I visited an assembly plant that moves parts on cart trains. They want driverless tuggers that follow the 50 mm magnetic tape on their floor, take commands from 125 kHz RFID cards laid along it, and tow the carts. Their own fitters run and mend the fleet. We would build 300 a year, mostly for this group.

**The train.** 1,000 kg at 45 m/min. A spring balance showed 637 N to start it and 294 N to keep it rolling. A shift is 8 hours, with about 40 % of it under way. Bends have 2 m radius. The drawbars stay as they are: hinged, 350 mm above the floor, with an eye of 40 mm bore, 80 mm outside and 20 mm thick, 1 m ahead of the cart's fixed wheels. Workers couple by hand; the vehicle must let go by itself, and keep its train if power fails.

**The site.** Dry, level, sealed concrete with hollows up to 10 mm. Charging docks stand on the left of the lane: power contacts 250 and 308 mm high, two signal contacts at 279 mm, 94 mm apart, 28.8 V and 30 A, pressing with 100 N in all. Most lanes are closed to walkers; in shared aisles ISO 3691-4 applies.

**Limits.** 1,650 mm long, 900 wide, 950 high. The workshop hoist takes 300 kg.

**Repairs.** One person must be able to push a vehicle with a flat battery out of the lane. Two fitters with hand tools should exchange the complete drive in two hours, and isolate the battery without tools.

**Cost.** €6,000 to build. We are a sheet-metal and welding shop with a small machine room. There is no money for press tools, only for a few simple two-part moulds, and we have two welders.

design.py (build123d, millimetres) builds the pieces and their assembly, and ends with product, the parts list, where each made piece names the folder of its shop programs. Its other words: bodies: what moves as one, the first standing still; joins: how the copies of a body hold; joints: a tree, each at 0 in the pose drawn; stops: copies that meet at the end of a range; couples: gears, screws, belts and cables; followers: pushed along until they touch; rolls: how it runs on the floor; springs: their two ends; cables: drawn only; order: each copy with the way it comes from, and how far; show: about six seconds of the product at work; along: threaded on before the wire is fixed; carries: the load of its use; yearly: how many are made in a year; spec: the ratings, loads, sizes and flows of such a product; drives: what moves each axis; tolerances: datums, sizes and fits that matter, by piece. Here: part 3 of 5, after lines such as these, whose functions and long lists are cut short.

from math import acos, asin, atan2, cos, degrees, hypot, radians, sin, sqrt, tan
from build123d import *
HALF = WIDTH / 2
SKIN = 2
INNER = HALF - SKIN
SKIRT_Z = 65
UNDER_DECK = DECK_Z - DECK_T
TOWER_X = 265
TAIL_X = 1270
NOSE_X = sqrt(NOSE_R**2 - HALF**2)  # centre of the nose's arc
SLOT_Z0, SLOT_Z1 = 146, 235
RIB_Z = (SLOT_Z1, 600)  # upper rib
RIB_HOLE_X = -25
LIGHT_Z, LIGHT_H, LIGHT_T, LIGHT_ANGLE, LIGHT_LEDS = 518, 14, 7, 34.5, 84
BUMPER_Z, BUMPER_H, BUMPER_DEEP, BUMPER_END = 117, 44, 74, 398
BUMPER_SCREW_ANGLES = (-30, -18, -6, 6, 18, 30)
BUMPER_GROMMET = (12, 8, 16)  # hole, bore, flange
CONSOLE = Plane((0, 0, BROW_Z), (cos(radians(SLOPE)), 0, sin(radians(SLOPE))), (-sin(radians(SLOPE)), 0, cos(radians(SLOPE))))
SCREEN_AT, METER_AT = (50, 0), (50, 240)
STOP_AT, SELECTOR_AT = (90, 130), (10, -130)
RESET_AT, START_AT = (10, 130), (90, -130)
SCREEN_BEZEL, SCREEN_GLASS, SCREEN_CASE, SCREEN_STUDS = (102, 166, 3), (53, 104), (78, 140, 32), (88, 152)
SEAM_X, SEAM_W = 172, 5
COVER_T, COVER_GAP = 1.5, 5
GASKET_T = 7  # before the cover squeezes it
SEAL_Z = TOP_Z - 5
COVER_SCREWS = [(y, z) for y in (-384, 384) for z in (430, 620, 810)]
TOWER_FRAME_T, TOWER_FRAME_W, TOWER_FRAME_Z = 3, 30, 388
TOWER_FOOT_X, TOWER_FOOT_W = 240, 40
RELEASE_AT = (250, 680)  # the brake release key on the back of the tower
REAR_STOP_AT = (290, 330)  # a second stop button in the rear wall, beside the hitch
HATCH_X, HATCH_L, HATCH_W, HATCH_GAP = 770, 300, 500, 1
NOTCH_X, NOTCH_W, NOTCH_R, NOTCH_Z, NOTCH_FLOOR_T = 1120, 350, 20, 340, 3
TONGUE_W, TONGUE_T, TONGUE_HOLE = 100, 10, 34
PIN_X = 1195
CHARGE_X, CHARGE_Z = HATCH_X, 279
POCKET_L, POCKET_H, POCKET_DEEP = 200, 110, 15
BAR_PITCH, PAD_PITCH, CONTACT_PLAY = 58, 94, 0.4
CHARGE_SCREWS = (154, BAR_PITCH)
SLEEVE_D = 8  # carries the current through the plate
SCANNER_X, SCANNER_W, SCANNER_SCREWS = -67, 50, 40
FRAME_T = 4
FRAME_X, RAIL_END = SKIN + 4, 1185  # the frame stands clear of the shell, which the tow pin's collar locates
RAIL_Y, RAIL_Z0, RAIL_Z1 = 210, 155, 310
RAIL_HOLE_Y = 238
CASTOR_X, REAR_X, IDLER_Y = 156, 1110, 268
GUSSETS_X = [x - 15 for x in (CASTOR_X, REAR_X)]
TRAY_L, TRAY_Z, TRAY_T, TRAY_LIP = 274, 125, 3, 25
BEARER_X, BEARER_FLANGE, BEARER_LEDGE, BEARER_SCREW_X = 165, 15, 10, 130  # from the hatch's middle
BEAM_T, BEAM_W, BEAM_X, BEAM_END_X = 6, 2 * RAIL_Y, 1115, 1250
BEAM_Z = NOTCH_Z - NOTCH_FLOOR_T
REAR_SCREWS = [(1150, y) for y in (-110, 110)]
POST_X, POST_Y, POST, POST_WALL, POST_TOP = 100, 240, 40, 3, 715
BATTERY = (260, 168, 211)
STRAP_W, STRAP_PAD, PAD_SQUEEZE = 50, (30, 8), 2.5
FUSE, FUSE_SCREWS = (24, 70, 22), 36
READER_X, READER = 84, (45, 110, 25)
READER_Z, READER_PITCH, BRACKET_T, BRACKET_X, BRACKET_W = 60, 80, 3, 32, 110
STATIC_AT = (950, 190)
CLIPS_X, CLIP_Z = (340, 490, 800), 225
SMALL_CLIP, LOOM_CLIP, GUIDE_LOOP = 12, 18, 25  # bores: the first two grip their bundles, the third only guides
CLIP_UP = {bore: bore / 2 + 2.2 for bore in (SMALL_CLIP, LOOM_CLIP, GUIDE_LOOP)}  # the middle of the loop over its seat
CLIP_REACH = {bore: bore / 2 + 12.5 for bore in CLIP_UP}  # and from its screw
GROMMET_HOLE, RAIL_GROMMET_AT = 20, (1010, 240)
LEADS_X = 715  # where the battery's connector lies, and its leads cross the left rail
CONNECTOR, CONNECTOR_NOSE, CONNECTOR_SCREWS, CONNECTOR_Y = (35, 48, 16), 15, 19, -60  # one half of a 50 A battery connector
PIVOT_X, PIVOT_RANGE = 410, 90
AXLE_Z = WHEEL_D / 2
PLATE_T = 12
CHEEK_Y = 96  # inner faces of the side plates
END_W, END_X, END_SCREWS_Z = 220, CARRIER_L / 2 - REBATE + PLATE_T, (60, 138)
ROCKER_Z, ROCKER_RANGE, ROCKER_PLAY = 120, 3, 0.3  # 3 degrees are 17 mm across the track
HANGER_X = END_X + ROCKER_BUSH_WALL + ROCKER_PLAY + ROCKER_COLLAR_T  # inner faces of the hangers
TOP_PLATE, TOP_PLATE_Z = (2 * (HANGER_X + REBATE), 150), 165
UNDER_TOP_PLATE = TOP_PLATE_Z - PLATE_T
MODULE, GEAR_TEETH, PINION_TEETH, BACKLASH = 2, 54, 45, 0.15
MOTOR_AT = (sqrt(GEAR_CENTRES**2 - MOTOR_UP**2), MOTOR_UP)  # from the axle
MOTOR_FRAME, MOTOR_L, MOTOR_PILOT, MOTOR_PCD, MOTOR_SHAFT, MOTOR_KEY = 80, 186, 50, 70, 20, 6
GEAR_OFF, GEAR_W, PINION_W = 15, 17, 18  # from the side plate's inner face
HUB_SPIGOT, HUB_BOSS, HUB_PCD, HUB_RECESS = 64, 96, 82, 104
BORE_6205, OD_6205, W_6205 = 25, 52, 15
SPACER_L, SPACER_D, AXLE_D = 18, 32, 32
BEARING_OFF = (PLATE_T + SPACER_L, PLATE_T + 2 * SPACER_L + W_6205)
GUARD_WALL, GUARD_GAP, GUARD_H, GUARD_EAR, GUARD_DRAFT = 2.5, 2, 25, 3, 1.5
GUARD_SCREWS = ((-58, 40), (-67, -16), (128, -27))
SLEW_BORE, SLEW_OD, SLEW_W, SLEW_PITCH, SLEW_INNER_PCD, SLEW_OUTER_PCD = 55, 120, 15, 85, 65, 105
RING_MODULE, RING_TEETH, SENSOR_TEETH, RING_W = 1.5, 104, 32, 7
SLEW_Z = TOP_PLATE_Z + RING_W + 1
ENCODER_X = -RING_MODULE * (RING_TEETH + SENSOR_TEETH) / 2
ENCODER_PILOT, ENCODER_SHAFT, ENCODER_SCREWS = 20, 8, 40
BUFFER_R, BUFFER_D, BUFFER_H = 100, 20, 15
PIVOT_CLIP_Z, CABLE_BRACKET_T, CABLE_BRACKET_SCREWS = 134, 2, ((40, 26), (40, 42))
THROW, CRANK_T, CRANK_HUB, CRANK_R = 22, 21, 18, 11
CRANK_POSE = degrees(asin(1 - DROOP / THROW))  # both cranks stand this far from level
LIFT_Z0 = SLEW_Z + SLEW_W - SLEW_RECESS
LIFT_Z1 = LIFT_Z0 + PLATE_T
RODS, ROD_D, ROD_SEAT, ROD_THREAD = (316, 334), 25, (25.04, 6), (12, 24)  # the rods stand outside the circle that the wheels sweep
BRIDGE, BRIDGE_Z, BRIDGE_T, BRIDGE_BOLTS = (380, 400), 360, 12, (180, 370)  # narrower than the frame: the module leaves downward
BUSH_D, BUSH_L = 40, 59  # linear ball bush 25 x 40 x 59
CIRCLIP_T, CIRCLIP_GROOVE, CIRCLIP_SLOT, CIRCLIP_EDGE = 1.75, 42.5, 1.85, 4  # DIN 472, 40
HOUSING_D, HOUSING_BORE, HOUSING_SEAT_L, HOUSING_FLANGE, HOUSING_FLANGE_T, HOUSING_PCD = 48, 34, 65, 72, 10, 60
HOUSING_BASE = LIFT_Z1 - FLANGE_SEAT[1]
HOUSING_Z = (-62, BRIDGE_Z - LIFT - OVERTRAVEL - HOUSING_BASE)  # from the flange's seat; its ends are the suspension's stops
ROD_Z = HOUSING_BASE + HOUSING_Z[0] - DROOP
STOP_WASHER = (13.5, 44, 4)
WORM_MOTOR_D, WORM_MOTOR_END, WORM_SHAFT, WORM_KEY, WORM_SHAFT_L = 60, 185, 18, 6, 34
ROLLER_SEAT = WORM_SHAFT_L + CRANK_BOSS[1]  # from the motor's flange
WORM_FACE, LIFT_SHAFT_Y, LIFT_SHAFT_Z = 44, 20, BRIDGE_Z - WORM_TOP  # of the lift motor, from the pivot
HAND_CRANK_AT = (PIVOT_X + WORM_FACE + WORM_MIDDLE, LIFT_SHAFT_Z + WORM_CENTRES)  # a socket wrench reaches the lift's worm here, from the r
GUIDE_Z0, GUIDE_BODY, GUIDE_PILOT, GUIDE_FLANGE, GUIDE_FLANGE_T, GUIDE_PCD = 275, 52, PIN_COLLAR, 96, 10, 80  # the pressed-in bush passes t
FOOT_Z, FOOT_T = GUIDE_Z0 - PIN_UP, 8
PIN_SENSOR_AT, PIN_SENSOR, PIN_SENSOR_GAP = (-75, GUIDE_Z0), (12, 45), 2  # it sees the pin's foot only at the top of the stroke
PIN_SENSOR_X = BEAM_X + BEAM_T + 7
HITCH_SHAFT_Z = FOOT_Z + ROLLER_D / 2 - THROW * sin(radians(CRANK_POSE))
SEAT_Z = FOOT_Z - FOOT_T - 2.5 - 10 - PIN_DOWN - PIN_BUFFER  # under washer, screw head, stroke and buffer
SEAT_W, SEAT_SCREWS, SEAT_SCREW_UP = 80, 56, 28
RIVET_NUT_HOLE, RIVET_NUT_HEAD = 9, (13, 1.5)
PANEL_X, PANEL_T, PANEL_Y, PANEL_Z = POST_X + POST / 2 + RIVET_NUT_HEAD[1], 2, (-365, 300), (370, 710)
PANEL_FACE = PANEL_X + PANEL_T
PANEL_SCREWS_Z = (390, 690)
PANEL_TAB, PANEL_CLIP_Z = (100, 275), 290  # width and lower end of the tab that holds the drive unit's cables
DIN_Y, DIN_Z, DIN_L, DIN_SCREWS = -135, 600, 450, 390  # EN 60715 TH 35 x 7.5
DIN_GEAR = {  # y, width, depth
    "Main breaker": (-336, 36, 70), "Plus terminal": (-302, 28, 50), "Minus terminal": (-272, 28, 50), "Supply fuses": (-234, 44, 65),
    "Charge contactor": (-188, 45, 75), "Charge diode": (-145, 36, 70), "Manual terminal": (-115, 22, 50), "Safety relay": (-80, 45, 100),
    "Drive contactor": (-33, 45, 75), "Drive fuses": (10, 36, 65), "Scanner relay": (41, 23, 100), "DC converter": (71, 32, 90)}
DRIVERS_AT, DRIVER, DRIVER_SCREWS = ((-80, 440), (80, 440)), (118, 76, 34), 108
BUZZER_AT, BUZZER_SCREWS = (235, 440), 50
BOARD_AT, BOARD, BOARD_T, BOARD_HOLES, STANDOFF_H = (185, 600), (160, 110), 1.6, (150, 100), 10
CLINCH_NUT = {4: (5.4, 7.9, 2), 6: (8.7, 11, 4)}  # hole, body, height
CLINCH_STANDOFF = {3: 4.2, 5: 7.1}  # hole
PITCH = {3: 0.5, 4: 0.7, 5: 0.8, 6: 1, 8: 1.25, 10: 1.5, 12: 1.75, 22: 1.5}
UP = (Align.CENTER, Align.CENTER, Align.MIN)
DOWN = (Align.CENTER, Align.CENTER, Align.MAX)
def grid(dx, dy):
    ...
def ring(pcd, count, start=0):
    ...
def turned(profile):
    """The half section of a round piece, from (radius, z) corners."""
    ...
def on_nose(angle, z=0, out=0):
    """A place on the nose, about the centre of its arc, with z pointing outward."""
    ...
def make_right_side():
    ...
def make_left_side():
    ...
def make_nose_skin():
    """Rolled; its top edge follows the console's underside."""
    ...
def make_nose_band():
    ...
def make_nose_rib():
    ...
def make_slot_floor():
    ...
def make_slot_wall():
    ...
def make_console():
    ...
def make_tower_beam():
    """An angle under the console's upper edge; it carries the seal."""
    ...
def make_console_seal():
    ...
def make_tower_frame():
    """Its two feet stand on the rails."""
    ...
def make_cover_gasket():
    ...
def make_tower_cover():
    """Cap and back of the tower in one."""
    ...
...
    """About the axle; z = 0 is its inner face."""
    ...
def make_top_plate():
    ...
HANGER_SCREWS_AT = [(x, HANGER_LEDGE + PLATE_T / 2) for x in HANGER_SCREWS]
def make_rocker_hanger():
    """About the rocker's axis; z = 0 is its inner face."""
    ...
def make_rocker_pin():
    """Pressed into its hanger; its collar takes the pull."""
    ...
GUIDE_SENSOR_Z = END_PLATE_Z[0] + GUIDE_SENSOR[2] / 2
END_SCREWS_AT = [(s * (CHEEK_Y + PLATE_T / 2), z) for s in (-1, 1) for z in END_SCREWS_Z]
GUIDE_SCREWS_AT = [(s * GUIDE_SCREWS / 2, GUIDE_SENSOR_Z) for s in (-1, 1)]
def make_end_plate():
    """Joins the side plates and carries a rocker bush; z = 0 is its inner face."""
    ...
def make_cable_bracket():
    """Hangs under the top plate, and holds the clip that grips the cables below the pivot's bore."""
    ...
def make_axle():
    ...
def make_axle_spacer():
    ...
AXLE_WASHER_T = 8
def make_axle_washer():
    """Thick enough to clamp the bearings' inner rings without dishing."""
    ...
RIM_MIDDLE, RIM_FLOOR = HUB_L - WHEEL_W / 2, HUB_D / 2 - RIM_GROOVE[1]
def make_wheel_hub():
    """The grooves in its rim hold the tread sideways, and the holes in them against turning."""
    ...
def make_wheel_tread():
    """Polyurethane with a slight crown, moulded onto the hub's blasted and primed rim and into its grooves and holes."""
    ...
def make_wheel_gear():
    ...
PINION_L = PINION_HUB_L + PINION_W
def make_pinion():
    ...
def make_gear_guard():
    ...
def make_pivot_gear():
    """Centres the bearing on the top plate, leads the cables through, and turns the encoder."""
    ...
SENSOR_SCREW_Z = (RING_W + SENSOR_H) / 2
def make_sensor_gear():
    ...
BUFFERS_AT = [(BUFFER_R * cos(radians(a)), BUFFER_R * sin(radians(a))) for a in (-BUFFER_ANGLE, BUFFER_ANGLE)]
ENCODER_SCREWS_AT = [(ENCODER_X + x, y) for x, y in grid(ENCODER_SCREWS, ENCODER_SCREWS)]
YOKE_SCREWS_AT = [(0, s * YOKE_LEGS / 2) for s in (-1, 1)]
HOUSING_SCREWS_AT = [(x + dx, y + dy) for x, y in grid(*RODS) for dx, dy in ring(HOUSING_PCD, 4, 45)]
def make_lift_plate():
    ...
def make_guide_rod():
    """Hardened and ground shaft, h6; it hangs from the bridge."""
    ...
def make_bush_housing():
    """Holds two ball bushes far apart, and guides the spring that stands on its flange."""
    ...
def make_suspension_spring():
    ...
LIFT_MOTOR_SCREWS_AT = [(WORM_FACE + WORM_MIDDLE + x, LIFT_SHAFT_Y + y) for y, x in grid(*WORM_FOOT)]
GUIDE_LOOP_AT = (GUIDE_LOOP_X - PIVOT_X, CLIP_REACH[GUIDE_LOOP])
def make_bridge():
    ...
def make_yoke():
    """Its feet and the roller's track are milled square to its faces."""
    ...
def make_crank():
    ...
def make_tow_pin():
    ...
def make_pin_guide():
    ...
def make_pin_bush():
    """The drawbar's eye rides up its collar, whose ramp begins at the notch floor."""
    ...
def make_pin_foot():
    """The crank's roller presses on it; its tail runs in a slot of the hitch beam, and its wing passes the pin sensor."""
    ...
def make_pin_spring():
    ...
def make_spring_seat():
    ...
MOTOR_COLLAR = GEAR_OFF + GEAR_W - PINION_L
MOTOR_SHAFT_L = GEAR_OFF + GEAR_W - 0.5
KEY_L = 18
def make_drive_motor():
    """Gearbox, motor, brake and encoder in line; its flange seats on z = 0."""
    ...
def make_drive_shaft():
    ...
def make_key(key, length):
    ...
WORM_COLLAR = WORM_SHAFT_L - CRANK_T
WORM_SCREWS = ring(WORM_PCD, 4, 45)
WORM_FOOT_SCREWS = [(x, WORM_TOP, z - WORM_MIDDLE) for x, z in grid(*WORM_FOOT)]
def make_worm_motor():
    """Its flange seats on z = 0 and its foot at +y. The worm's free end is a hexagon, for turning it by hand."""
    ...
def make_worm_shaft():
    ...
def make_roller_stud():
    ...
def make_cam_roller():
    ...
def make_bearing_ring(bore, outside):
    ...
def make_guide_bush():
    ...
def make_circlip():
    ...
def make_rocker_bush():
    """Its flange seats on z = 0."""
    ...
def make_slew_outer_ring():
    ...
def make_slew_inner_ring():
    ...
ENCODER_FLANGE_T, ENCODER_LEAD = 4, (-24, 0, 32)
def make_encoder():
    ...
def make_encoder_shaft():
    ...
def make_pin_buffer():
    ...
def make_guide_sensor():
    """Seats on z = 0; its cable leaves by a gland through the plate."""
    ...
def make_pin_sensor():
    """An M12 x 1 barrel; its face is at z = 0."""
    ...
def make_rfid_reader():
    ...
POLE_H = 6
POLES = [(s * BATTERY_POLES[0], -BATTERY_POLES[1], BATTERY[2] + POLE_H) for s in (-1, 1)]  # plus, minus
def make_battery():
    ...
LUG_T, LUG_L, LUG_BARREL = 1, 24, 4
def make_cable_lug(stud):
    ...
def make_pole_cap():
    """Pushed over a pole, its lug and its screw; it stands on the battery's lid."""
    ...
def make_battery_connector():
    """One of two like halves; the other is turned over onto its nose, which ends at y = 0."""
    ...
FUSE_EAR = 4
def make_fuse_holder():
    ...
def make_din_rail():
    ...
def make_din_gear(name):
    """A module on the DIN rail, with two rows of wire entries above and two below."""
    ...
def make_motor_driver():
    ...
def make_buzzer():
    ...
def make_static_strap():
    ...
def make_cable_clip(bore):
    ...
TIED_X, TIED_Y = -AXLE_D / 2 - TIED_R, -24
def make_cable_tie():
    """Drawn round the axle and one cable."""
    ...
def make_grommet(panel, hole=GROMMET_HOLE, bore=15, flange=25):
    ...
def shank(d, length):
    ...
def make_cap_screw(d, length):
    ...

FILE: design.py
def make_button_screw(d, length):
    r, height = {4: 3.8, 5: 4.75, 6: 5.25, 8: 7}[d], 0.55 * d
    with BuildPart() as screw:
        revolve(shank(d, length), Axis.Z)
        revolve(turned([(0, 0), (r, 0), (r, 0.15 * height), (0.85 * r, 0.5 * height), (0.45 * r, height), (0, height)]), Axis.Z)
        with BuildSketch(Plane.XY.offset(height)):
            RegularPolygon(0.3 * d, 6, major_radius=False)
        extrude(amount=-0.6 * height, mode=Mode.SUBTRACT)
    return screw.part


def make_hex_bolt(length):
    with BuildPart() as bolt:
        revolve(shank(8, length), Axis.Z)
        with BuildSketch():
            RegularPolygon(13 / 2, 6, major_radius=False)
        extrude(amount=5.3)
    return bolt.part


def make_set_screw(d, length):
    with BuildPart() as screw:
        revolve(shank(d, length), Axis.Z)
        with BuildSketch():
            RegularPolygon(d / 4, 6, major_radius=False)
        extrude(amount=-d / 2, mode=Mode.SUBTRACT)
    return screw.part


def make_nut(d, flats, height, flange=0):
    with BuildPart() as nut:
        with BuildSketch():
            RegularPolygon(flats / 2, 6, major_radius=False)
        extrude(amount=height)
        if flange:
            Cylinder(flange / 2, 1.5, align=UP)
        Hole(d / 2)
    return nut.part


def make_sleeve(bore, outside, length):
    """A sleeve, standoff or washer."""
    with BuildPart() as sleeve:
        Cylinder(outside / 2, length, align=UP)
        Hole(bore / 2)
    return sleeve.part


def make_lock_nut():
    """M4, with a nylon insert."""
    with BuildPart() as nut:
        add(make_nut(4, 7, 3.2))
        Cylinder(3.2, 5, align=UP)
        Hole(4 / 2)
    return nut.part


def make_clinch_nut(d):
    hole, body, height = CLINCH_NUT[d]
    with BuildPart() as nut:
        Cylinder(body / 2, height, align=UP)
        Cylinder(hole / 2, 0.9, align=DOWN)
        Hole(d / 2)
    return nut.part


def make_rivet_nut():
    with BuildPart() as nut:
        Cylinder(RIVET_NUT_HEAD[0] / 2, RIVET_NUT_HEAD[1], align=UP)
        Cylinder(RIVET_NUT_HOLE / 2, 14, align=DOWN)
        Hole(6 / 2)
        with Locations((0, 0, -7.5)):
            Cylinder(7.2 / 2, 14, align=UP, mode=Mode.SUBTRACT)  # neck
    return nut.part


# ================================================================ castors
CASTOR_D = 125  # wheel diameter
CASTOR_W = 37  # tread width
CASTOR_H = 155  # total height, floor to plate top
CASTOR_PL = 100  # plate length
CASTOR_PW = 85  # plate width
CASTOR_PT = 3  # plate thickness
CASTOR_HX = 80  # bolt holes apart, along the plate's length

CASTOR_HY = 60  # bolt holes apart, along its width
CASTOR_HOLE = 9  # bolt hole
CASTOR_OFF = 38  # axle behind the swivel axis
CASTOR_HUB = 44  # hub length, between the fork's legs
CASTOR_AXLE = 10  # axle bolt
CASTOR_T = 3  # fork sheet thickness
CASTOR_RACE = 64  # diameter of the swivel bearing
CASTOR_RH = 11  # height of the swivel bearing


def make_castor_plate():
    with BuildPart() as plate:
        with Locations((0, 0, -CASTOR_PT / 2)):
            Box(CASTOR_PL, CASTOR_PW, CASTOR_PT)
        fillet(plate.edges().filter_by(Axis.Z), 2.5 * CASTOR_PT)
        with GridLocations(CASTOR_HX, CASTOR_HY, 2, 2):
            Hole(CASTOR_HOLE / 2)
        with Locations((0, 0, -CASTOR_PT)):  # upper ball race
            Cone(0.36 * CASTOR_RACE, 0.46 * CASTOR_RACE, 0.45 * CASTOR_RH, rotation=(180, 0, 0), align=(Align.CENTER, Align.CENTER, Align.MIN))
        floor = CASTOR_PT + CASTOR_RH + CASTOR_T
        Cylinder(CASTOR_AXLE / 2 + 1, floor + 0.2, align=DOWN)  # king pin, riveted under the fork
        with Locations((0, 0, -floor - 0.2)):
            Cone(0.8 * CASTOR_AXLE + 1, 0.6 * CASTOR_AXLE, 0.3 * CASTOR_AXLE, rotation=(180, 0, 0), align=(Align.CENTER, Align.CENTER, Align.MIN))
        Cylinder(0.8 * CASTOR_AXLE, CASTOR_PT, mode=Mode.SUBTRACT)  # the pin's head lies sunk in the plate
    return plate.part


def make_castor_fork():
    top, axle = -CASTOR_PT - CASTOR_RH, CASTOR_D / 2 - CASTOR_H
    with BuildPart() as fork:
        with BuildSketch(Plane.YZ):  # bent sheet: a crown and two legs
            with Locations((0, top - CASTOR_H)):
                RectangleRounded(CASTOR_HUB + 2 * CASTOR_T, 2 * CASTOR_H, 2.5 * CASTOR_T)
                RectangleRounded(CASTOR_HUB, 2 * CASTOR_H - 2 * CASTOR_T, 1.5 * CASTOR_T, mode=Mode.SUBTRACT)
        extrude(amount=2 * CASTOR_D, both=True)
        with BuildSketch(Plane.XZ):  # outline from the side
            with Locations((-CASTOR_OFF, axle)):
                Circle(1.3 * CASTOR_AXLE)
            with Locations((0, top - CASTOR_RH / 2)):
                Rectangle(CASTOR_RACE, CASTOR_RH)
            make_hull()
        extrude(amount=CASTOR_D, both=True, mode=Mode.INTERSECT)
        with Locations((0, 0, top)):  # lower ball race
            Cone(CASTOR_RACE / 2, 0.46 * CASTOR_RACE, 0.5 * CASTOR_RH, align=(Align.CENTER, Align.CENTER, Align.MIN))
        with Locations((0, 0, top)):
            Cylinder(CASTOR_AXLE / 2 + 1.1, 3 * CASTOR_RH, mode=Mode.SUBTRACT)
        with Locations(Location((-CASTOR_OFF, 0, axle), (90, 0, 0))):
            Cylinder(CASTOR_AXLE / 2, CASTOR_HUB + 2 * CASTOR_T + 1.6 * CASTOR_AXLE)
        for side in (-1, 1):  # bolt head and nut
            with BuildSketch(Plane((-CASTOR_OFF, side * (CASTOR_HUB / 2 + CASTOR_T), axle), (1, 0, 0), (0, side, 0))):
                RegularPolygon(0.8 * CASTOR_AXLE, 6, major_radius=False)
            extrude(amount=0.65 * CASTOR_AXLE)
    return fork.part


def make_castor_wheel():
    with BuildPart() as wheel:
        with Locations(Location((-CASTOR_OFF, 0, CASTOR_D / 2 - CASTOR_H), (90, 0, 0))):
            Cylinder(CASTOR_D / 2, CASTOR_W)
        fillet(wheel.edges().filter_by(GeomType.CIRCLE), 0.16 * CASTOR_W)
        for side in (-1, 1):
            with Locations(Location((-CASTOR_OFF, side * CASTOR_W / 2, CASTOR_D / 2 - CASTOR_H), (90, 0, 0))):
                Cylinder(0.38 * CASTOR_D, 0.06 * CASTOR_W, mode=Mode.SUBTRACT)  # the rim lies in from the tread
                Cylinder(0.33 * CASTOR_D, 0.6 * CASTOR_W, mode=Mode.SUBTRACT)
        with Locations(Location((-CASTOR_OFF, 0, CASTOR_D / 2 - CASTOR_H), (90, 0, 0))):
            Cylinder(0.9 * CASTOR_AXLE + 2, CASTOR_HUB - 0.4)
            Cylinder(CASTOR_AXLE / 2 + 0.1, 2 * CASTOR_HUB, mode=Mode.SUBTRACT)
    return wheel.part


FIXED_D = 125  # wheel diameter
FIXED_W = 36  # tread width
FIXED_H = 155  # height from the floor to the plate's top
FIXED_L = 100  # plate length, along the way it rolls
FIXED_B = 85  # plate width
FIXED_T = 2.5  # thickness of plate and legs
FIXED_HX = 80  # hole spacing along the length
FIXED_HY = 60  # hole spacing across, to the slots' middles
FIXED_HOLE = 9  # width of the bolt holes
FIXED_SLOT = 0  # how far a bolt can shift in its slot, 0 for a round hole
FIXED_TURN = 90  # the slots' angle from the plate's length
FIXED_HUB = 44  # room between the legs, the hub's length
FIXED_AXLE = 10  # axle diameter
FIXED_RIM = 92  # inside diameter of the tread ring
FIXED_ROUND = 0.22  # rounding of the tread's edges, as a share of its width


def make_fixed_bracket():
    z = FIXED_D / 2 - FIXED_H
    with BuildPart() as bracket:
        with Locations((0, 0, -FIXED_T / 2)):
            Box(FIXED_L, FIXED_B, FIXED_T)
        fillet(bracket.edges().filter_by(Axis.Z), FIXED_L * 0.08)
        with BuildSketch():
            for s, t in [(-1, -1), (-1, 1), (1, -1), (1, 1)]:
                with Locations((s * FIXED_HX / 2, t * FIXED_HY / 2)):
                    RectangleRounded(FIXED_HOLE + FIXED_SLOT, FIXED_HOLE, FIXED_HOLE * 0.499, rotation=s * t * FIXED_TURN)
        extrude(amount=-FIXED_T, mode=Mode.SUBTRACT)
        for s in (-1, 1):  # the legs taper from the plate to the axle
            with BuildSketch(Plane.XZ.offset(s * (FIXED_HUB + FIXED_T) / 2)):
                with Locations((0, -FIXED_T / 2)):
                    Rectangle(FIXED_L * 0.56, FIXED_T)
                with Locations((0, z)):
                    Circle(FIXED_AXLE * 1.3)
                make_hull()
            extrude(amount=FIXED_T / 2, both=True)
            with BuildSketch(Plane.XZ.offset(s * (FIXED_HUB / 2 + FIXED_T + FIXED_AXLE * 0.3))):  # bolt head and nut
                with Locations((0, z)):
                    RegularPolygon(FIXED_AXLE * 0.8, 6, major_radius=False)
            extrude(amount=FIXED_AXLE * 0.3, both=True)
        with Locations(Location((0, 0, z), (90, 0, 0))):
            Cylinder(FIXED_AXLE / 2, FIXED_HUB + 2 * FIXED_T)
    return bracket.part


def make_fixed_wheel():
    with BuildPart() as wheel:
        with Locations(Location((0, 0, FIXED_D / 2 - FIXED_H), (90, 0, 0))):
            Cylinder(FIXED_D / 2, FIXED_W)
            fillet(wheel.edges().filter_by(GeomType.CIRCLE), FIXED_W * FIXED_ROUND)
            Cylinder(FIXED_RIM / 2, FIXED_W, mode=Mode.SUBTRACT)
            Cylinder(FIXED_RIM / 2, FIXED_W * 0.4)  # the wheel's web, set in from the tread
            Cylinder(FIXED_AXLE * 1.15, FIXED_HUB - 0.4)
            Cylinder(FIXED_AXLE / 2 + 0.1, FIXED_HUB, mode=Mode.SUBTRACT)
    return wheel.part


# ================================================================ places
FLIP = Rot(180, 0, 0)
AFT, FORE = Plane.YZ.location, Plane((0, 0, 0), (0, -1, 0), (-1, 0, 0)).location  # z toward the tail, toward the nose; y is up
LEFT, RIGHT = Rot(90, 0, 0), Rot(-90, 0, 0)  # z toward that side
NOSE = Pos(NOSE_X, 0, 0)
DESK = CONSOLE.location
CHARGE = Pos(CHARGE_X, POCKET_DEEP - HALF, CHARGE_Z) * LEFT
PANEL = Pos(PANEL_FACE, 0, 0) * AFT
CONTROLLER = PANEL * Pos(*BOARD_AT, STANDOFF_H)
PIVOT = Pos(PIVOT_X, 0, 0)
LIFTER = Pos(PIVOT_X, 0, LIFT_Z1)
SPAN = Pos(PIVOT_X, 0, BRIDGE_Z)
SIDES = [PIVOT * Rot(0, 0, a) * Pos(0, -CHEEK_Y, AXLE_Z) * LEFT for a in (0, 180)]  # left, right
MESH = degrees(atan2(MOTOR_AT[1], MOTOR_AT[0]))
WHEELS = [side * Rot(0, 0, MESH) * Pos(0, 0, GEAR_OFF) for side in SIDES]
MOTORS = [side * Pos(MOTOR_AT) for side in SIDES]
PINIONS = [motor * Rot(0, 0, MESH + 180 + 180 / PINION_TEETH) for motor in MOTORS]
ENDS = [PIVOT * Rot(0, 0, a) * Pos(PLATE_T - END_X, 0, 0) * FORE for a in (0, 180)]  # front, rear
HANGERS = [PIVOT * Rot(0, 0, a) * Pos(-HANGER_X, 0, ROCKER_Z) * FORE for a in (0, 180)]
HOUSINGS = [PIVOT * Pos(*p, HOUSING_BASE) for p in grid(*RODS)]
SENSOR = LIFTER * Pos(ENCODER_X, 0) * Rot(0, 0, 180 + 180 / SENSOR_TEETH)
SENSOR_GEAR = SENSOR * Pos(0, 0, TOP_PLATE_Z + 1 - LIFT_Z1)
WORMS = [Pos(PIVOT_X + WORM_FACE, LIFT_SHAFT_Y, LIFT_SHAFT_Z) * FORE, Pos(BEAM_X, 0, HITCH_SHAFT_Z) * AFT]  # lift, hitch
CRANKS = [worm * Rot(0, 0, s * CRANK_POSE) for worm, s in zip(WORMS, (-1, 1))]
ROLLERS = [crank * Pos(THROW, 0, ROLLER_SEAT) for crank in CRANKS]
CASTORS = [Pos(CASTOR_X, s * IDLER_Y, RAIL_Z0) * Rot(0, 0, 180) for s in (-1, 1)]
REARS = [Pos(REAR_X, s * IDLER_Y, RAIL_Z0) for s in (-1, 1)]
BATTERIES = [Pos(HATCH_X, 0, TRAY_Z) * Rot(0, 0, a) * Pos(0, -BATTERY[1] / 2 - 0.5) for a in (0, 180)]
POLE_LUGS = [battery * Pos(pole) * Rot(0, 0, 90) for battery in BATTERIES for pole in POLES]
SOCKET = Pos(LEADS_X, CONNECTOR_Y, STRAP_Z + FRAME_T)
BATTERY_PLUG = SOCKET * Pos(0, -CONNECTOR_NOSE, CONNECTOR[2]) * FLIP
CONTACT_LUGS = [CHARGE * Pos(*p, -1) * FLIP * Rot(0, 0, a) for p, a in ((TERMINALS[1], 0), (TERMINALS[0], 0), (TERMINALS[4], 0), (TERMINALS[5], 180))]
CLIPS = [[Pos(x, s * (RAIL_Y + FRAME_T), CLIP_Z) * Rot(0, 0, 90 + 90 * s) * LEFT for x in CLIPS_X] for s in (-1, 1)]
STATICS = [Pos(STATIC_AT[0], s * RAIL_Y, STATIC_AT[1]) * Rot(0, 0, 90 - 90 * s) * LEFT for s in (-1, 1)]
LEAD_CLIP = Pos(LEAD_CLIP_X, -RAIL_HOLE_Y, RAIL_Z1) * Rot(0, 0, -90)
PANEL_CLIP = PANEL * Pos(CLIP_REACH[LOOM_CLIP], PANEL_CLIP_Z) * Rot(0, 0, 90)
PIVOT_CLIP = PIVOT * Pos(CLIP_REACH[LOOM_CLIP], CLIP_UP[LOOM_CLIP], PIVOT_CLIP_Z) * LEFT * Rot(0, 0, 90)
LOOM_CLIPS, SMALL_CLIPS, CABLE_GUIDE = [*CLIPS[0][:2], PANEL_CLIP, PIVOT_CLIP], [*CLIPS[1], LEAD_CLIP], SPAN * Pos(GUIDE_LOOP_AT) * FLIP
PIN_WATCH = AFT * Pos(*PIN_SENSOR_AT, PIN_SENSOR_X)
RELEASE = AFT * Pos(*RELEASE_AT, TOWER_X + COVER_GAP + COVER_T)
STOPS = [DESK * Pos(STOP_AT), AFT * Pos(*REAR_STOP_AT, TAIL_X)]  # console, tail
BUFFERS = [LIFTER * Pos(*p, -PLATE_T) * FLIP for p in BUFFERS_AT] + [PIVOT * Pos(BUFFER_R, 0, TOP_PLATE_Z)]
FUSE_SEAT = Pos(HATCH_X, 0, STRAP_Z + FRAME_T)
FRAME_NUTS = [  # left rail, right rail, front member
    *[place * Pos(0, 0, -FRAME_T) * FLIP for k, s in enumerate((-1, 1))
      for place in (*[Pos(x, s * RAIL_HOLE_Y, RAIL_Z1) for x in RAIL_NUTS_X], STATICS[k], *CLIPS[k])],
    *[Pos(BRACKET_X, s * READER_PITCH / 2, RAIL_Z0 + FRAME_T) for s in (-1, 1)]]
SHELL_SEATS = [Pos(x, s * RAIL_HOLE_Y, RAIL_Z1 + t) for x, t in ((TOWER_FOOT_X, TOWER_FRAME_T), *[(x, SKIN) for x in SHELL_SCREWS_X]) for s in (-1, 1)]
PANEL_SCREWS = [(s * POST_Y, z) for s in (-1, 1) for z in PANEL_SCREWS_Z]
OPERATORS = [RESET_AT, START_AT, STOP_AT, SELECTOR_AT]
STUDS = [(SCREEN_AT[0] + x, SCREEN_AT[1] + y) for x, y in grid(*SCREEN_STUDS)] + [(METER_AT[0] + x, METER_AT[1] + y) for x, y in METER_STUDS_AT]
KEYED = Plane((0, 0, 0), (0, 0, 1), (1, 0, 0)).location

if __name__ == "__main__":
    CAP_SIZES = ((3, 6), (3, 20), (4, 10), (4, 12), (4, 20), (5, 16), (5, 20), (5, 30), (6, 10), (6, 12), (6, 16), (6, 20), (6, 25), (8, 16), (8, 25), (10, 25), (12, 25))
    cap = {size: make_cap_screw(*size) for size in CAP_SIZES}
    button = {size: make_button_screw(*size) for size in ((4, 6), (4, 8), (5, 8), (5, 12), (6, 10), (6, 12), (6, 16), (8, 25))}
    large_washer, flange_nut = make_sleeve(8.4, 24, 2), make_nut(8, 13, 8, 17.9)
    idler_bolts = [(x, s * y) for s in (-1, 1) for x, y in IDLER_BOLTS]
    wheel_bearings = [side * Pos(0, 0, z) for side in SIDES for z in BEARING_OFF]

    def each(piece, places):
        return [place * piece for place in places]

    def at(place, points, z=0, turn=Location()):
        return [place * Pos(p[0], p[1], z) * turn for p in points]

    assembly = Compound(children=[
        Pos(0, -RAIL_Y, RAIL_Z0) * make_left_rail(),  # Left rail-1
        Pos(0, RAIL_Y, RAIL_Z0) * make_right_rail(),  # Right rail-1
        *each(make_rail_gusset(), [Pos(x, s * (RAIL_Y + FRAME_T), RAIL_Z0 + FRAME_T) * Rot(0, 0, 90 - 90 * s) * AFT * Pos(0, 0, -FRAME_T / 2) for s in (-1, 1) for x in GUSSETS_X]),  # Rail gusset
        Pos(FRAME_X, 0, RAIL_Z0) * make_front_member(),  # Front member-1
        *each(make_bridge_ledge(), [PIVOT * Rot(0, 0, a) for a in (180, 0)]),  # Bridge ledge
        *each(make_clinch_nut(6), FRAME_NUTS),  # Frame nut
        Pos(HATCH_X, 0, TRAY_Z) * make_battery_tray(),  # Battery tray-1
        *each(make_battery_stop(), [Pos(HATCH_X, 0, TRAY_Z) * Rot(0, 0, a) * Pos(0, -BATTERY[1] - 2) * LEFT for a in (0, 180)]),  # Battery stop
        Pos(BEAM_X, 0, 0) * make_hitch_beam(),  # Hitch beam-1
        *each(make_tower_post(), [Pos(POST_X, s * POST_Y, RAIL_Z1) for s in (-1, 1)]),  # Tower post
        *each(make_rivet_nut(), at(AFT, PANEL_SCREWS, POST_X + POST / 2)),  # Post nut

        *each(make_castor_plate(), CASTORS),  # Castor plate
        *each(make_castor_fork(), CASTORS),  # Castor fork
        *each(make_castor_wheel(), CASTORS),  # Castor wheel
        *each(make_fixed_bracket(), REARS),  # Rear castor bracket
        *each(make_fixed_wheel(), REARS),  # Rear wheel
        *each(make_hex_bolt(16), [Pos(x, y, RAIL_Z0 - (CASTOR_PT if x < HATCH_X else FIXED_T)) * FLIP for x, y in idler_bolts]),  # Castor bolt
        *each(flange_nut, at(Pos(), idler_bolts, RAIL_Z0 + FRAME_T)),  # Castor nut
        Pos(BRACKET_X, 0, RAIL_Z0) * make_reader_bracket(),  # Reader bracket-1
        Pos(READER_X, 0, READER_Z) * make_rfid_reader(),  # RFID reader-1
        *each(cap[5, 16], [Pos(READER_X, s * READER_PITCH / 2, READER_Z + BRACKET_T) for s in (-1, 1)]),  # Reader screw
        *each(cap[6, 12], [Pos(BRACKET_X, s * READER_PITCH / 2, RAIL_Z0 - BRACKET_T) * FLIP for s in (-1, 1)]),  # Bracket screw
        *each(make_static_strap(), STATICS),  # Antistatic strap
        *each(make_cable_clip(LOOM_CLIP), LOOM_CLIPS),  # Cable clip
        *each(make_cable_clip(SMALL_CLIP), SMALL_CLIPS),  # Small cable clip
        CABLE_GUIDE * make_cable_clip(GUIDE_LOOP),  # Cable guide-1
        *each(button[6, 12], [p * Pos(0, 0, 3) for p in STATICS] + [p * Pos(0, 0, 2) for p in (*LOOM_CLIPS, *SMALL_CLIPS, CABLE_GUIDE)]),  # Clip screw
        *each(make_clinch_nut(6), [PANEL_CLIP * Pos(0, 0, -PANEL_T) * FLIP, PIVOT_CLIP * Pos(0, 0, -CABLE_BRACKET_T) * FLIP]),  # Clip nut
        Pos(RAIL_GROMMET_AT[0], RAIL_Y, RAIL_GROMMET_AT[1]) * LEFT * make_grommet(FRAME_T),  # Rail grommet-1

        Pos(PIN_X, 0, BEAM_Z) * make_pin_guide(),  # Pin guide-1
        Pos(PIN_X, 0, BEAM_Z) * make_pin_bush(),  # Pin bush-1
        *each(button[6, 16], at(Pos(PIN_X, 0), ring(GUIDE_PCD, 4), BEAM_Z)),  # Guide screw
        Pos(PIN_X, 0, FOOT_Z) * make_tow_pin(),  # Tow pin-1
        Pos(PIN_X, 0, FOOT_Z) * make_pin_foot(),  # Pin foot-1
        Pos(PIN_X, 0, FOOT_Z - FOOT_T) * FLIP * make_sleeve(10.5, 30, 2.5),  # Foot washer-1
        Pos(PIN_X, 0, FOOT_Z - FOOT_T - 2.5) * FLIP * cap[10, 25],  # Foot screw-1
        Pos(PIN_X, 0, SEAT_Z) * make_pin_spring(),  # Pin spring-1
        Pos(PIN_X, 0, SEAT_Z) * make_spring_seat(),  # Spring seat-1
        Pos(PIN_X, 0, SEAT_Z) * make_pin_buffer(),  # Pin buffer-1
        Pos(PIN_X, 0, SEAT_Z - FRAME_T) * FLIP * flange_nut,  # Buffer nut-1
        *each(cap[6, 10], [Pos(BEAM_X + BEAM_T + FRAME_T, s * SEAT_SCREWS / 2, SEAT_Z + SEAT_SCREW_UP) * AFT for s in (-1, 1)]),  # Seat screw
        PIN_WATCH * make_pin_sensor(),  # Pin sensor-1
        *each(make_nut(12, 17, 4), [AFT * Pos(*PIN_SENSOR_AT, BEAM_X) * FLIP, AFT * Pos(*PIN_SENSOR_AT, BEAM_X + BEAM_T)]),  # Sensor nut

        *each(make_worm_motor(), WORMS),  # Worm motor
        *each(make_worm_shaft(), [crank * Rot(0, 0, 180) for crank in CRANKS]),  # Worm motor shaft
        *each(make_key(WORM_KEY, KEY_L), [crank * Rot(0, 0, 180) * Pos(WORM_SHAFT / 2 - 3.5, 0, WORM_COLLAR + CRANK_T / 2) * KEYED for crank in CRANKS]),  # Crank key
        *each(make_crank(), [crank * Pos(0, 0, WORM_COLLAR) for crank in CRANKS]),  # Crank
        *each(make_set_screw(5, 8), [crank * Pos(0, WORM_SHAFT / 2 + 8, WORM_COLLAR + CRANK_T / 2) * RIGHT for crank in CRANKS]),  # Crank set screw
        *each(make_roller_stud(), ROLLERS),  # Cam follower stud
        *each(make_cam_roller(), ROLLERS),  # Cam follower roller
        *each(cap[6, 16], at(WORMS[1], WORM_SCREWS, BEAM_T)),  # Worm motor screw

        SPAN * make_bridge(),  # Bridge-1
        *each(cap[6, 25], at(SPAN, LIFT_MOTOR_SCREWS_AT, BRIDGE_T)),  # Lift motor screw
        *each(large_washer, at(SPAN, grid(*BRIDGE_BOLTS), 0, FLIP)),  # Bridge washer
        *each(cap[8, 25], at(SPAN, grid(*BRIDGE_BOLTS), -2, FLIP)),  # Bridge screw
        *each(make_guide_rod(), at(PIVOT, grid(*RODS), ROD_Z)),  # Guide rod
        *each(cap[12, 25], at(SPAN, grid(*RODS), BRIDGE_T)),  # Rod screw
        *each(make_sleeve(*STOP_WASHER), at(PIVOT, grid(*RODS), ROD_Z, FLIP)),  # Stop washer
        *each(cap[12, 25], at(PIVOT, grid(*RODS), ROD_Z - STOP_WASHER[2], FLIP)),  # Stop screw
        *each(make_suspension_spring(), [p * Pos(0, 0, HOUSING_FLANGE_T) for p in HOUSINGS]),  # Suspension spring
        PIVOT * Pos(0, 0, LIFT_Z0) * make_lift_plate(),  # Lift plate-1
        *each(make_bush_housing(), HOUSINGS),  # Bush housing
        *each(make_guide_bush(), [p * Pos(0, 0, z) for p in HOUSINGS for z in (HOUSING_Z[0] + HOUSING_SEAT_L - BUSH_L, HOUSING_Z[1] - HOUSING_SEAT_L)]),  # Guide bush
        *each(make_circlip(), [p * Pos(0, 0, z) for p in HOUSINGS for z in (HOUSING_Z[0] + CIRCLIP_EDGE, HOUSING_Z[1] - CIRCLIP_EDGE - CIRCLIP_T)]),  # Bush circlip
        *each(cap[5, 20], at(LIFTER, HOUSING_SCREWS_AT, -PLATE_T, FLIP)),  # Housing screw
        LIFTER * Pos(-PLATE_T / 2, 0) * AFT * make_yoke(),  # Yoke-1
        *each(cap[8, 25], at(LIFTER, YOKE_SCREWS_AT, -PLATE_T, FLIP)),  # Yoke screw
        *each(make_sleeve(8.2, BUFFER_D, BUFFER_H), BUFFERS),  # Pivot buffer
        *each(button[8, 25], [buffer * Pos(0, 0, BUFFER_H) for buffer in BUFFERS]),  # Buffer screw
        LIFTER * Pos(ENCODER_X, 0) * make_encoder(),  # Pivot encoder-1
        SENSOR * make_encoder_shaft(),  # Encoder shaft-1
        *each(cap[4, 12], at(LIFTER, ENCODER_SCREWS_AT, ENCODER_FLANGE_T)),  # Encoder screw
        SENSOR_GEAR * make_sensor_gear(),  # Sensor gear-1
        SENSOR_GEAR * Pos(ENCODER_SHAFT / 2 - 0.5 + 8, 0, SENSOR_SCREW_Z) * Rot(0, 90, 0) * make_set_screw(4, 8),  # Gear set screw-1
        PIVOT * Pos(0, 0, SLEW_Z) * make_slew_outer_ring(),  # Pivot bearing outer ring-1
        PIVOT * Pos(0, 0, SLEW_Z) * make_slew_inner_ring(),  # Pivot bearing inner ring-1
        *each(cap[5, 16], at(PIVOT, ring(SLEW_OUTER_PCD, 8), SLEW_Z + 5.4, FLIP)),  # Outer ring screw
        *each(cap[5, 30], at(PIVOT, ring(SLEW_INNER_PCD, 8), UNDER_TOP_PLATE, FLIP)),  # Inner ring screw

        PIVOT * Pos(0, 0, TOP_PLATE_Z) * make_pivot_gear(),  # Pivot gear-1
        PIVOT * Pos(0, 0, UNDER_TOP_PLATE) * make_top_plate(),  # Top plate-1
        PIVOT * Pos(0, 0, UNDER_TOP_PLATE) * make_cable_bracket(),  # Cable bracket-1
        *each(cap[4, 10], at(PIVOT, CABLE_BRACKET_SCREWS, UNDER_TOP_PLATE - CABLE_BRACKET_T, FLIP)),  # Cable bracket screw
        *each(make_rocker_hanger(), HANGERS),  # Rocker hanger
        *each(make_rocker_pin(), HANGERS),  # Rocker pin
        *each(cap[6, 20], [p for hanger in HANGERS for p in at(hanger, HANGER_SCREWS_AT, PLATE_T)]),  # Hanger screw

        *each(make_side_plate(), SIDES),  # Side plate
        *each(make_drive_motor(), MOTORS),  # Drive motor
        *each(cap[6, 16], [p for side in SIDES for p in at(side, MOTOR_SCREWS, PLATE_T - SINK_6[1])]),  # Drive motor screw
        *each(make_drive_shaft(), PINIONS),  # Drive motor shaft
        *each(make_key(MOTOR_KEY, KEY_L), [p * Pos(MOTOR_SHAFT / 2 - 3.5, 0, MOTOR_COLLAR + PINION_L / 2) * KEYED for p in PINIONS]),  # Pinion key
        *each(make_pinion(), [p * Pos(0, 0, MOTOR_COLLAR) for p in PINIONS]),  # Pinion
        *each(large_washer, [p * Pos(0, 0, MOTOR_COLLAR + PINION_L) for p in PINIONS]),  # Pinion washer
        *each(cap[8, 16], [p * Pos(0, 0, MOTOR_COLLAR + PINION_L + 2) for p in PINIONS]),  # Pinion screw
        *each(make_gear_guard(), [side * Pos(0, 0, PLATE_T) for side in SIDES]),  # Gear guard
        *each(cap[4, 12], [p for side in SIDES for p in at(side, GUARD_SCREWS, PLATE_T + GUARD_EAR)]),  # Guard screw
        PIVOT * Pos(0, 0, AXLE_Z) * LEFT * make_axle(),  # Axle-1
        PIVOT * Pos(0, TIED_Y, AXLE_Z) * LEFT * make_cable_tie(),  # Cable tie-1
        *each(make_axle_spacer(), [bearing * Pos(0, 0, -SPACER_L) for bearing in wheel_bearings]),  # Axle spacer
        *each(make_bearing_ring(BORE_6205, 33.6), wheel_bearings),  # Wheel bearing inner ring
        *each(make_bearing_ring(33.7, OD_6205), wheel_bearings),  # Wheel bearing outer ring
        *each(make_axle_washer(), [side * Pos(0, 0, BEARING_OFF[1] + W_6205) for side in SIDES]),  # Axle washer
        *each(cap[10, 25], [side * Pos(0, 0, BEARING_OFF[1] + W_6205 + AXLE_WASHER_T) for side in SIDES]),  # Axle screw
        *each(make_wheel_hub(), WHEELS),  # Wheel hub
        *each(make_wheel_tread(), [wheel * Pos(0, 0, RIM_MIDDLE) for wheel in WHEELS]),  # Wheel tread
        *each(make_wheel_gear(), WHEELS),  # Wheel gear
        *each(cap[6, 20], [p for wheel in WHEELS for p in at(wheel, ring(HUB_PCD, 6), SINK_6[1], FLIP)]),  # Gear screw
        *each(make_end_plate(), ENDS),  # End plate
        *each(make_rocker_bush(), [end * Pos(0, ROCKER_Z, PLATE_T) for end in ENDS]),  # Rocker bush
        *each(cap[6, 20], [p for end in ENDS for p in at(end, END_SCREWS_AT, PLATE_T)]),  # End plate screw
        ENDS[0] * Pos(0, GUIDE_SENSOR_Z, PLATE_T) * make_guide_sensor(),  # Guide sensor-1
        *each(cap[4, 20], at(ENDS[0], GUIDE_SCREWS_AT, 0, FLIP)),  # Guide sensor screw

        Pos(PANEL_X, 0, 0) * AFT * make_control_plate(),  # Control plate-1

        *each(make_clinch_nut(4), at(PANEL, DIN_SCREWS_AT + DRIVER_SCREWS_AT, -PANEL_T, FLIP)),  # Plate nut
        *each(make_sleeve(6.4, 12, 1.6), at(PANEL, PANEL_SCREWS)),  # Control plate washer
        *each(cap[6, 20], at(PANEL, PANEL_SCREWS, 1.6)),  # Control plate screw
        PANEL * Pos(DIN_Y, DIN_Z) * make_din_rail(),  # DIN rail-1
        *each(button[4, 6], at(PANEL, DIN_SCREWS_AT, 1)),  # DIN rail screw
        PANEL * Pos(DIN_GEAR["Main breaker"][0], DIN_Z) * make_din_gear("Main breaker"),  # Main breaker-1
        PANEL * Pos(DIN_GEAR["Plus terminal"][0], DIN_Z) * make_din_gear("Plus terminal"),  # Plus terminal-1
        PANEL * Pos(DIN_GEAR["Minus terminal"][0], DIN_Z) * make_din_gear("Minus terminal"),  # Minus terminal-1
        PANEL * Pos(DIN_GEAR["Supply fuses"][0], DIN_Z) * make_din_gear("Supply fuses"),  # Supply fuses-1
        PANEL * Pos(DIN_GEAR["Charge contactor"][0], DIN_Z) * make_din_gear("Charge contactor"),  # Charge contactor-1
        PANEL * Pos(DIN_GEAR["Charge diode"][0], DIN_Z) * make_din_gear("Charge diode"),  # Charge diode-1
        PANEL * Pos(DIN_GEAR["Drive contactor"][0], DIN_Z) * make_din_gear("Drive contactor"),  # Drive contactor-1
        PANEL * Pos(DIN_GEAR["Drive fuses"][0], DIN_Z) * make_din_gear("Drive fuses"),  # Drive fuses-1
        PANEL * Pos(DIN_GEAR["Safety relay"][0], DIN_Z) * make_din_gear("Safety relay"),  # Safety relay-1
        PANEL * Pos(DIN_GEAR["Scanner relay"][0], DIN_Z) * make_din_gear("Scanner relay"),  # Scanner relay-1
        PANEL * Pos(DIN_GEAR["Manual terminal"][0], DIN_Z) * make_din_gear("Manual terminal"),  # Manual terminal-1
        PANEL * Pos(DIN_GEAR["DC converter"][0], DIN_Z) * make_din_gear("DC converter"),  # DC converter-1
        *each(make_motor_driver(), at(PANEL, DRIVERS_AT)),  # Motor driver
        PANEL * Pos(BUZZER_AT) * make_buzzer(),  # Buzzer-1
        *each(button[4, 8], at(PANEL, DRIVER_SCREWS_AT, 3)),  # Driver screw
        *each(make_sleeve(3, CLINCH_STANDOFF[3], STANDOFF_H + PANEL_T), at(CONTROLLER, grid(*BOARD_HOLES), -STANDOFF_H - PANEL_T)),  # Standoff
        CONTROLLER * make_controller_board(),  # Controller board-1
        *each(cap[3, 6], at(CONTROLLER, grid(*BOARD_HOLES), BOARD_T)),  # Board screw

        Pos(0, -INNER, 0) * LEFT * make_left_side(),  # Left side-1
        Pos(0, HALF, 0) * LEFT * make_right_side(),  # Right side-1
        Pos(HAND_CRANK_AT[0], INNER, HAND_CRANK_AT[1]) * LEFT * make_grommet(SKIN),  # Side grommet-1
        NOSE * make_nose_skin(),  # Nose skin-1
        NOSE * make_nose_band(),  # Nose band-1
        *each(make_nose_rib(), [Pos(0, 0, z) for z in RIB_Z]),  # Nose rib
        Pos(RIB_HOLE_X, 0, RIB_Z[0] + SKIN) * make_grommet(SKIN),  # Rib grommet-1
        Pos(0, 0, SLOT_Z0 - SKIN) * make_slot_floor(),  # Slot floor-1
        AFT * make_slot_wall(),  # Slot wall-1
        DESK * make_console(),  # Console-1
        Pos(SEAM_X, 0, SEAL_Z) * make_tower_beam(),  # Tower beam-1
        Pos(SEAM_X, 0, SEAL_Z) * make_console_seal(),  # Console seal-1
        Pos(TOWER_X - TOWER_FRAME_T, 0, 0) * AFT * make_tower_frame(),  # Tower frame-1
        *each(make_sleeve(5, CLINCH_STANDOFF[5], TOWER_FRAME_T + COVER_GAP), at(AFT, COVER_SCREWS, TOWER_X - TOWER_FRAME_T)),  # Cover standoff
        *each(make_cover_gasket(), [Pos(TOWER_X + (COVER_GAP - GASKET_T) / 2, s * COVER_SCREWS[-1][0], 0) * AFT for s in (-1, 1)]),  # Cover gasket
        Pos() * make_tower_cover(),  # Tower cover-1
        *each(button[5, 12], at(AFT, COVER_SCREWS, TOWER_X + COVER_GAP + COVER_T)),  # Cover screw
        Pos(0, 0, UNDER_DECK) * make_deck(),  # Deck-1
        Pos(HATCH_X, 0, UNDER_DECK) * make_hatch(),  # Hatch-1
        *each(make_deck_bearer(), [Pos(HATCH_X, 0, RAIL_Z1) * Rot(0, 0, a) * Pos(-BEARER_X, 0) for a in (0, 180)]),  # Deck bearer
        Pos(PIN_X, 0, UNDER_DECK - TONGUE_T) * make_tongue(),  # Tongue-1
        Pos(TAIL_X, 0, SKIRT_Z) * make_rear_wall(),  # Rear wall-1
        Pos(NOTCH_X, 0, NOTCH_Z) * make_notch_lining(),  # Notch lining-1
        Pos(PIN_X, 0, BEAM_Z) * make_notch_floor(),  # Notch floor-1
        Pos(PIN_X, 0, NOTCH_Z) * make_eye_stop(),  # Eye stop-1
        *each(make_sleeve(6.4, 17, 3), SHELL_SEATS),  # Bearer washer
        *each(cap[6, 16], [seat * Pos(0, 0, 3) for seat in SHELL_SEATS]),  # Bearer screw
        *each(button[6, 10], at(Pos(), REAR_SCREWS, NOTCH_Z)),  # Notch screw

        CHARGE * make_charging_pocket(),  # Charging pocket-1
        CHARGE * make_charging_plate(),  # Charging plate-1
        *each(cap[4, 10], at(CHARGE, grid(*CHARGE_SCREWS), -SKIN, FLIP)),  # Charging plate screw
        *each(make_contact_bar(), [CHARGE * Pos(0, s * BAR_PITCH / 2, CONTACT_SEAT) for s in (1, -1)]),  # Contact bar
        *each(make_contact_pad(), [CHARGE * Pos(s * PAD_PITCH / 2, 0, CONTACT_SEAT) for s in (-1, 1)]),  # Contact pad
        *each(make_sleeve(4.3, SLEEVE_D, CONTACT_SEAT), at(CHARGE, TERMINALS)),  # Contact sleeve
        *each(make_sleeve(4.3, 12, 1), at(CHARGE, TERMINALS, 0, FLIP)),  # Contact washer
        *each(make_cable_lug(4), CONTACT_LUGS),  # Contact lug
        *each(cap[4, 12], [lug * Pos(0, 0, LUG_T) for lug in CONTACT_LUGS]),  # Contact screw
        *each(cap[4, 10], at(CHARGE, TERMINALS[2:4], -1, FLIP)),  # Bar screw
        NOSE * Pos(0, 0, BUMPER_Z) * make_bumper(),  # Bumper-1
        NOSE * Pos(0, 0, BUMPER_Z) * make_bumper_rail(),  # Bumper rail-1
        NOSE * Pos(0, 0, BUMPER_Z) * make_ribbon_switch(),  # Bumper ribbon switch-1
        *each(make_bumper_core(), [NOSE * Pos(0, 0, BUMPER_Z) * turn for turn in (FLIP, Location())]),  # Bumper core
        NOSE * on_nose(0, BUMPER_Z) * make_grommet(SKIN, *BUMPER_GROMMET),  # Bumper grommet-1
        *each(make_sleeve(5.3, 10, 1), [NOSE * on_nose(a, BUMPER_Z, -SKIN) * FLIP for a in BUMPER_SCREW_ANGLES]),  # Bumper washer
        *each(button[5, 8], [NOSE * on_nose(a, BUMPER_Z, -SKIN - 1) * FLIP for a in BUMPER_SCREW_ANGLES]),  # Bumper screw
        NOSE * Pos(0, 0, LIGHT_Z) * make_light_strip(),  # Light strip-1
        NOSE * Pos(0, 0, LIGHT_Z) * make_led_row(),  # Light strip LED row-1
        Pos(SCANNER_X, 0, SLOT_Z0) * make_scanner(),  # Laser scanner-1
        *each(cap[4, 10], at(Pos(SCANNER_X, 0), grid(SCANNER_SCREWS, SCANNER_SCREWS), SLOT_Z0 - SKIN, FLIP)),  # Scanner screw
        DESK * Pos(SCREEN_AT) * make_touch_screen(),  # Touch screen-1
        DESK * Pos(SCREEN_AT) * make_screen_glass(),  # Touch screen glass-1
        DESK * Pos(METER_AT) * make_battery_meter(),  # Battery meter-1
        DESK * Pos(METER_AT) * make_meter_glass(),  # Battery meter glass-1
        *each(make_lock_nut(), at(DESK, STUDS, -SKIN, FLIP)),  # Stud nut
        DESK * Pos(START_AT) * make_button_body(),  # Start button-1
        DESK * Pos(START_AT) * make_button_cap(),  # Start button cap-1
        DESK * Pos(RESET_AT) * make_button_body(),  # Reset button-1
        DESK * Pos(RESET_AT) * make_button_cap(),  # Reset button cap-1
        *each(make_stop_body(), STOPS),  # Emergency stop button
        *each(make_stop_head(), STOPS),  # Emergency stop head
        DESK * Pos(SELECTOR_AT) * make_selector_body(),  # Selector switch-1
        DESK * Pos(SELECTOR_AT) * Rot(0, 0, 45) * make_selector_handle(),  # Selector handle-1
        RELEASE * make_selector_body(),  # Release keyswitch-1
        RELEASE * make_release_barrel(),  # Release keyswitch barrel-1
        *each(make_nut(22, 27, 3), [*at(DESK, OPERATORS, -SKIN, FLIP), STOPS[1] * Pos(0, 0, -SKIN) * FLIP, RELEASE * Pos(0, 0, -COVER_T) * FLIP]),  # Operator nut

        *each(make_battery(), BATTERIES),  # Battery
        *each(make_cable_lug(6), POLE_LUGS),  # Battery lug
        *each(cap[6, 12], [lug * Pos(0, 0, LUG_T) for lug in POLE_LUGS]),  # Pole screw
        *each(make_pole_cap(), [lug * Pos(0, 0, -POLE_H) for lug in POLE_LUGS]),  # Pole cap
        Pos(HATCH_X, 0, RAIL_Z1) * make_battery_strap(),  # Battery strap-1
        Pos(HATCH_X, 0, STRAP_Z - STRAP_PAD[1]) * make_strap_pad(),  # Strap pad-1
        *each(cap[6, 12], [Pos(HATCH_X, s * RAIL_HOLE_Y, RAIL_Z1 + FRAME_T) for s in (-1, 1)]),  # Strap screw
        FUSE_SEAT * make_fuse_holder(),  # Main fuse-1
        *each(button[4, 8], [FUSE_SEAT * Pos(s * FUSE_SCREWS / 2, 0, FUSE_EAR) for s in (-1, 1)]),  # Fuse screw
        SOCKET * make_battery_connector(),  # Battery socket-1
        BATTERY_PLUG * make_battery_connector(),  # Battery plug-1
        *each(cap[3, 20], at(SOCKET, CONNECTOR_HOLES, CONNECTOR[2])),  # Socket screw
    ])


# ================================================================ product
BLUE, GREY, FRAME_GREY = "#3582be paint", "#606060 paint", "dark grey paint"
S235, DC01 = "mild steel S235", "steel DC01"


def made(names, material, finish):
    return {name: {"folder": name.lower().replace(" ", "_"), "material": material, "finish": finish} for name in names}


def bought(what, material, finish, grams, *threads):
    return {"bought": what, "material": material, "finish": finish, "grams": grams, **({"threads": list(threads)} if threads else {})}


def standard(size, *names):
    return {name: {"bought": size} for name in names}


def screws(size, *names, lock="thread lock"):
    return standard(f"{size} with {lock}", *names)


def thread(male, d, start, length, pitch=None, way=(0, 0, 1)):
    start = Vector(*start)
    return {"male": male, "d": d, "pitch": pitch or PITCH[d], "from": list(start), "to": list(start + Vector(way) * length)}


def n(name, last=1, first=1):
    return [f"{name}-{k}" for k in range(first, last + 1)]


def half(name, count, k):
    """The copies of one side: k is 1 for the left (or the lift), 2 for the right (or the hitch)."""
    return n(name, k * count, (k - 1) * count + 1)


def xyz(place, point=(0, 0, 0)):
    return [round(v, 3) for v in (place * Pos(point)).position]


DRIVE_MOTOR = "brushless planetary gear motor 24 V 200 W, 14.4 N m at 120 rpm, with 1000-line encoder and spring brake, set to 0.5 N m at the motor, IP54"
WORM_MOTOR = "worm gear motor size 040, 24 V 80 W 4.5 A, 5 rpm, 48 N m, shaft 18 mm for 3 kN radial, self-locking, with hand drive, potentiometer and limit switches"
SWIVEL = "swivel castor, top plate 100 x 85, 125 x 37 polyurethane, 200 kg"
FIXED = "fixed castor, polyurethane 125 x 36, plate 100 x 85, 155 high, 150 kg"
SLEW = "bolted crossed roller bearing 55 x 120 x 15, static 29.5 kN"
FOLLOWER = "stud cam follower KR26, needle roller 26 x 12, stud 10 x 23, M10x1"
ENCODER = "absolute multi-turn rotary encoder 24 V, CANopen, 38 mm, shaft 8 mm"
SCREEN, METER = "touch screen HMI 4.6 inch, 24 V 5 W, CAN", "battery charge meter 24 V"
START, SELECTOR = "push button 22 mm, momentary, flush, 1 NO", "selector switch 22 mm, 3 positions (manual, off, automatic), maintained, 3 NO and 1 NC"
STOP, LIGHT = "emergency stop button 22 mm, low 30 mm head, twist release, 2 NC", "LED strip 24 V 8 W, red, on a white PVC carrier, IP65"
RELEASE_KEY, CONNECTOR_PAIR = "keylock switch 22 mm, 2 positions, momentary, 2 NO and 2 NC", "two-pole battery connector 50 A, 10 mm2, a mated pair"
BARREL = thread(True, 22, (0, 0, -1), -13)
PATCH = "nylon patch"  # in plastics, which liquid thread lock cracks, and on bought units and terminals

PIECES = {
    **made(["Left rail", "Right rail", "Rail gusset", "Front member", "Battery tray", "Battery stop", "Hitch beam", "Tower post", "Bridge ledge"], S235, FRAME_GREY),
    **made(["Left side", "Right side", "Nose skin", "Nose band", "Console", "Tower beam", "Tower frame", "Tower cover", "Deck", "Hatch", "Deck bearer",
            "Rear wall", "Notch lining", "Notch floor", "Charging pocket"], DC01, BLUE),
    **made(["Tongue", "Eye stop"], S235, BLUE),
    **made(["Nose rib", "Slot floor", "Slot wall"], DC01, GREY),
    **made(["Console seal"], "rubber EPDM", "#5a5a5a rubber"),
    **made(["Cover gasket", "Strap pad"], "foam", "#5a5a5a rubber"),  # EPDM sponge; drawn unsqueezed, into what presses it
    **made(["Bumper"], "foam", "#ff8c00 plastic"),  # integral-skin polyurethane
    **made(["Bumper core"], "foam", "#5a5a5a rubber"),  # open-cell polyurethane, 20 kPa at 40 %
    **made(["Charging plate"], "HDPE", "#96ff4f plastic"),
    **made(["Contact bar", "Contact pad"], "copper", "#666666 nickel"),
    **made(["Bumper rail", "Battery strap", "Bridge", "Lift plate", "Rocker hanger", "Top plate", "Side plate", "Spring seat", "Pin guide"], S235, "zinc steel"),
    **made(["Yoke", "Pin foot"], "wear steel 450 HB", "blackened steel"),
    **made(["Axle", "Crank", "Wheel gear", "Pinion", "Rocker pin"], "steel C45", "blackened steel"),
    **made(["Guide rod"], "hardened shaft steel", "ground steel"),
    **made(["Tow pin"], "steel C45", "chrome"),
    **made(["Axle spacer", "Axle washer"], "free-cutting steel 11SMnPb30", "blackened steel"),
    **made(["Wheel hub"], "cast iron", "cast iron"),
    **made(["Wheel tread"], "TPU", "#c8501e plastic"),
    **made(["Pin bush"], "phosphor bronze", "tin"),
    **made(["Suspension spring", "Pin spring"], "spring steel", "blackened steel"),
    **made(["Pivot gear", "End plate", "Bush housing"], "aluminium 6061-T6", "aluminium"),
    **made(["Reader bracket"], "aluminium 5052-H32", "aluminium"),
    **made(["Sensor gear"], "acetal (POM)", "white plastic"),
    **made(["Gear guard"], "ABS", "black plastic"),
    **made(["Control plate", "Cable bracket"], "galvanised steel DX51D", "zinc steel"),
    **made(["Controller board"], "FR4", "green plastic"),

    "Drive motor": bought(DRIVE_MOTOR, "aluminium", "black paint", 4200, *[thread(False, 6, p, -14) for p in ring(MOTOR_PCD, 4, 45)]),
    "Drive motor shaft": bought(DRIVE_MOTOR, "steel", "bright steel", 195, thread(False, 8, (0, 0, MOTOR_SHAFT_L), -19)),
    "Worm motor": bought(WORM_MOTOR, "aluminium", "grey paint", 3800, *[thread(False, 6, p, -14) for p in WORM_SCREWS],
                         *[thread(False, 6, p, -14, way=(0, 1, 0)) for p in WORM_FOOT_SCREWS]),
    "Worm motor shaft": bought(WORM_MOTOR, "steel", "bright steel", 170),
    "Castor plate": bought(SWIVEL, "zinc steel", "zinc steel", 304),
    "Castor fork": bought(SWIVEL, "zinc steel", "zinc steel", 430),
    "Castor wheel": bought(SWIVEL, "rubber", "light grey", 358),
    "Rear castor bracket": bought(FIXED, "zinc steel", "zinc steel", 357),
    "Rear wheel": bought(FIXED, "rubber", "light grey", 450),
    "Pivot bearing outer ring": bought(SLEW, "bearing steel", "ground steel", 631),
    "Pivot bearing inner ring": bought(SLEW, "bearing steel", "ground steel", 369, *[thread(False, 5, p, SLEW_W) for p in ring(SLEW_INNER_PCD, 8)]),
    **standard("BEARING 6205", "Wheel bearing inner ring", "Wheel bearing outer ring"),  # sealed, 2RS, with C3 clearance for the hub's tight seats
    "Guide bush": bought("linear ball bush 25 x 40 x 59, standard, 980 N", "bearing steel", "ground steel", 220),  # sealed and greased; its ring grooves are left out
    "Bush circlip": bought("bore circlip DIN 472 40 x 1.75, groove 42.5 x 1.85", "spring steel", "blackened steel", 5),
    "Rocker bush": bought("flanged composite bush 20 x 23 x 11.5, flange 30", "mild steel strip with sintered bronze and PTFE lining", "tin", 12),
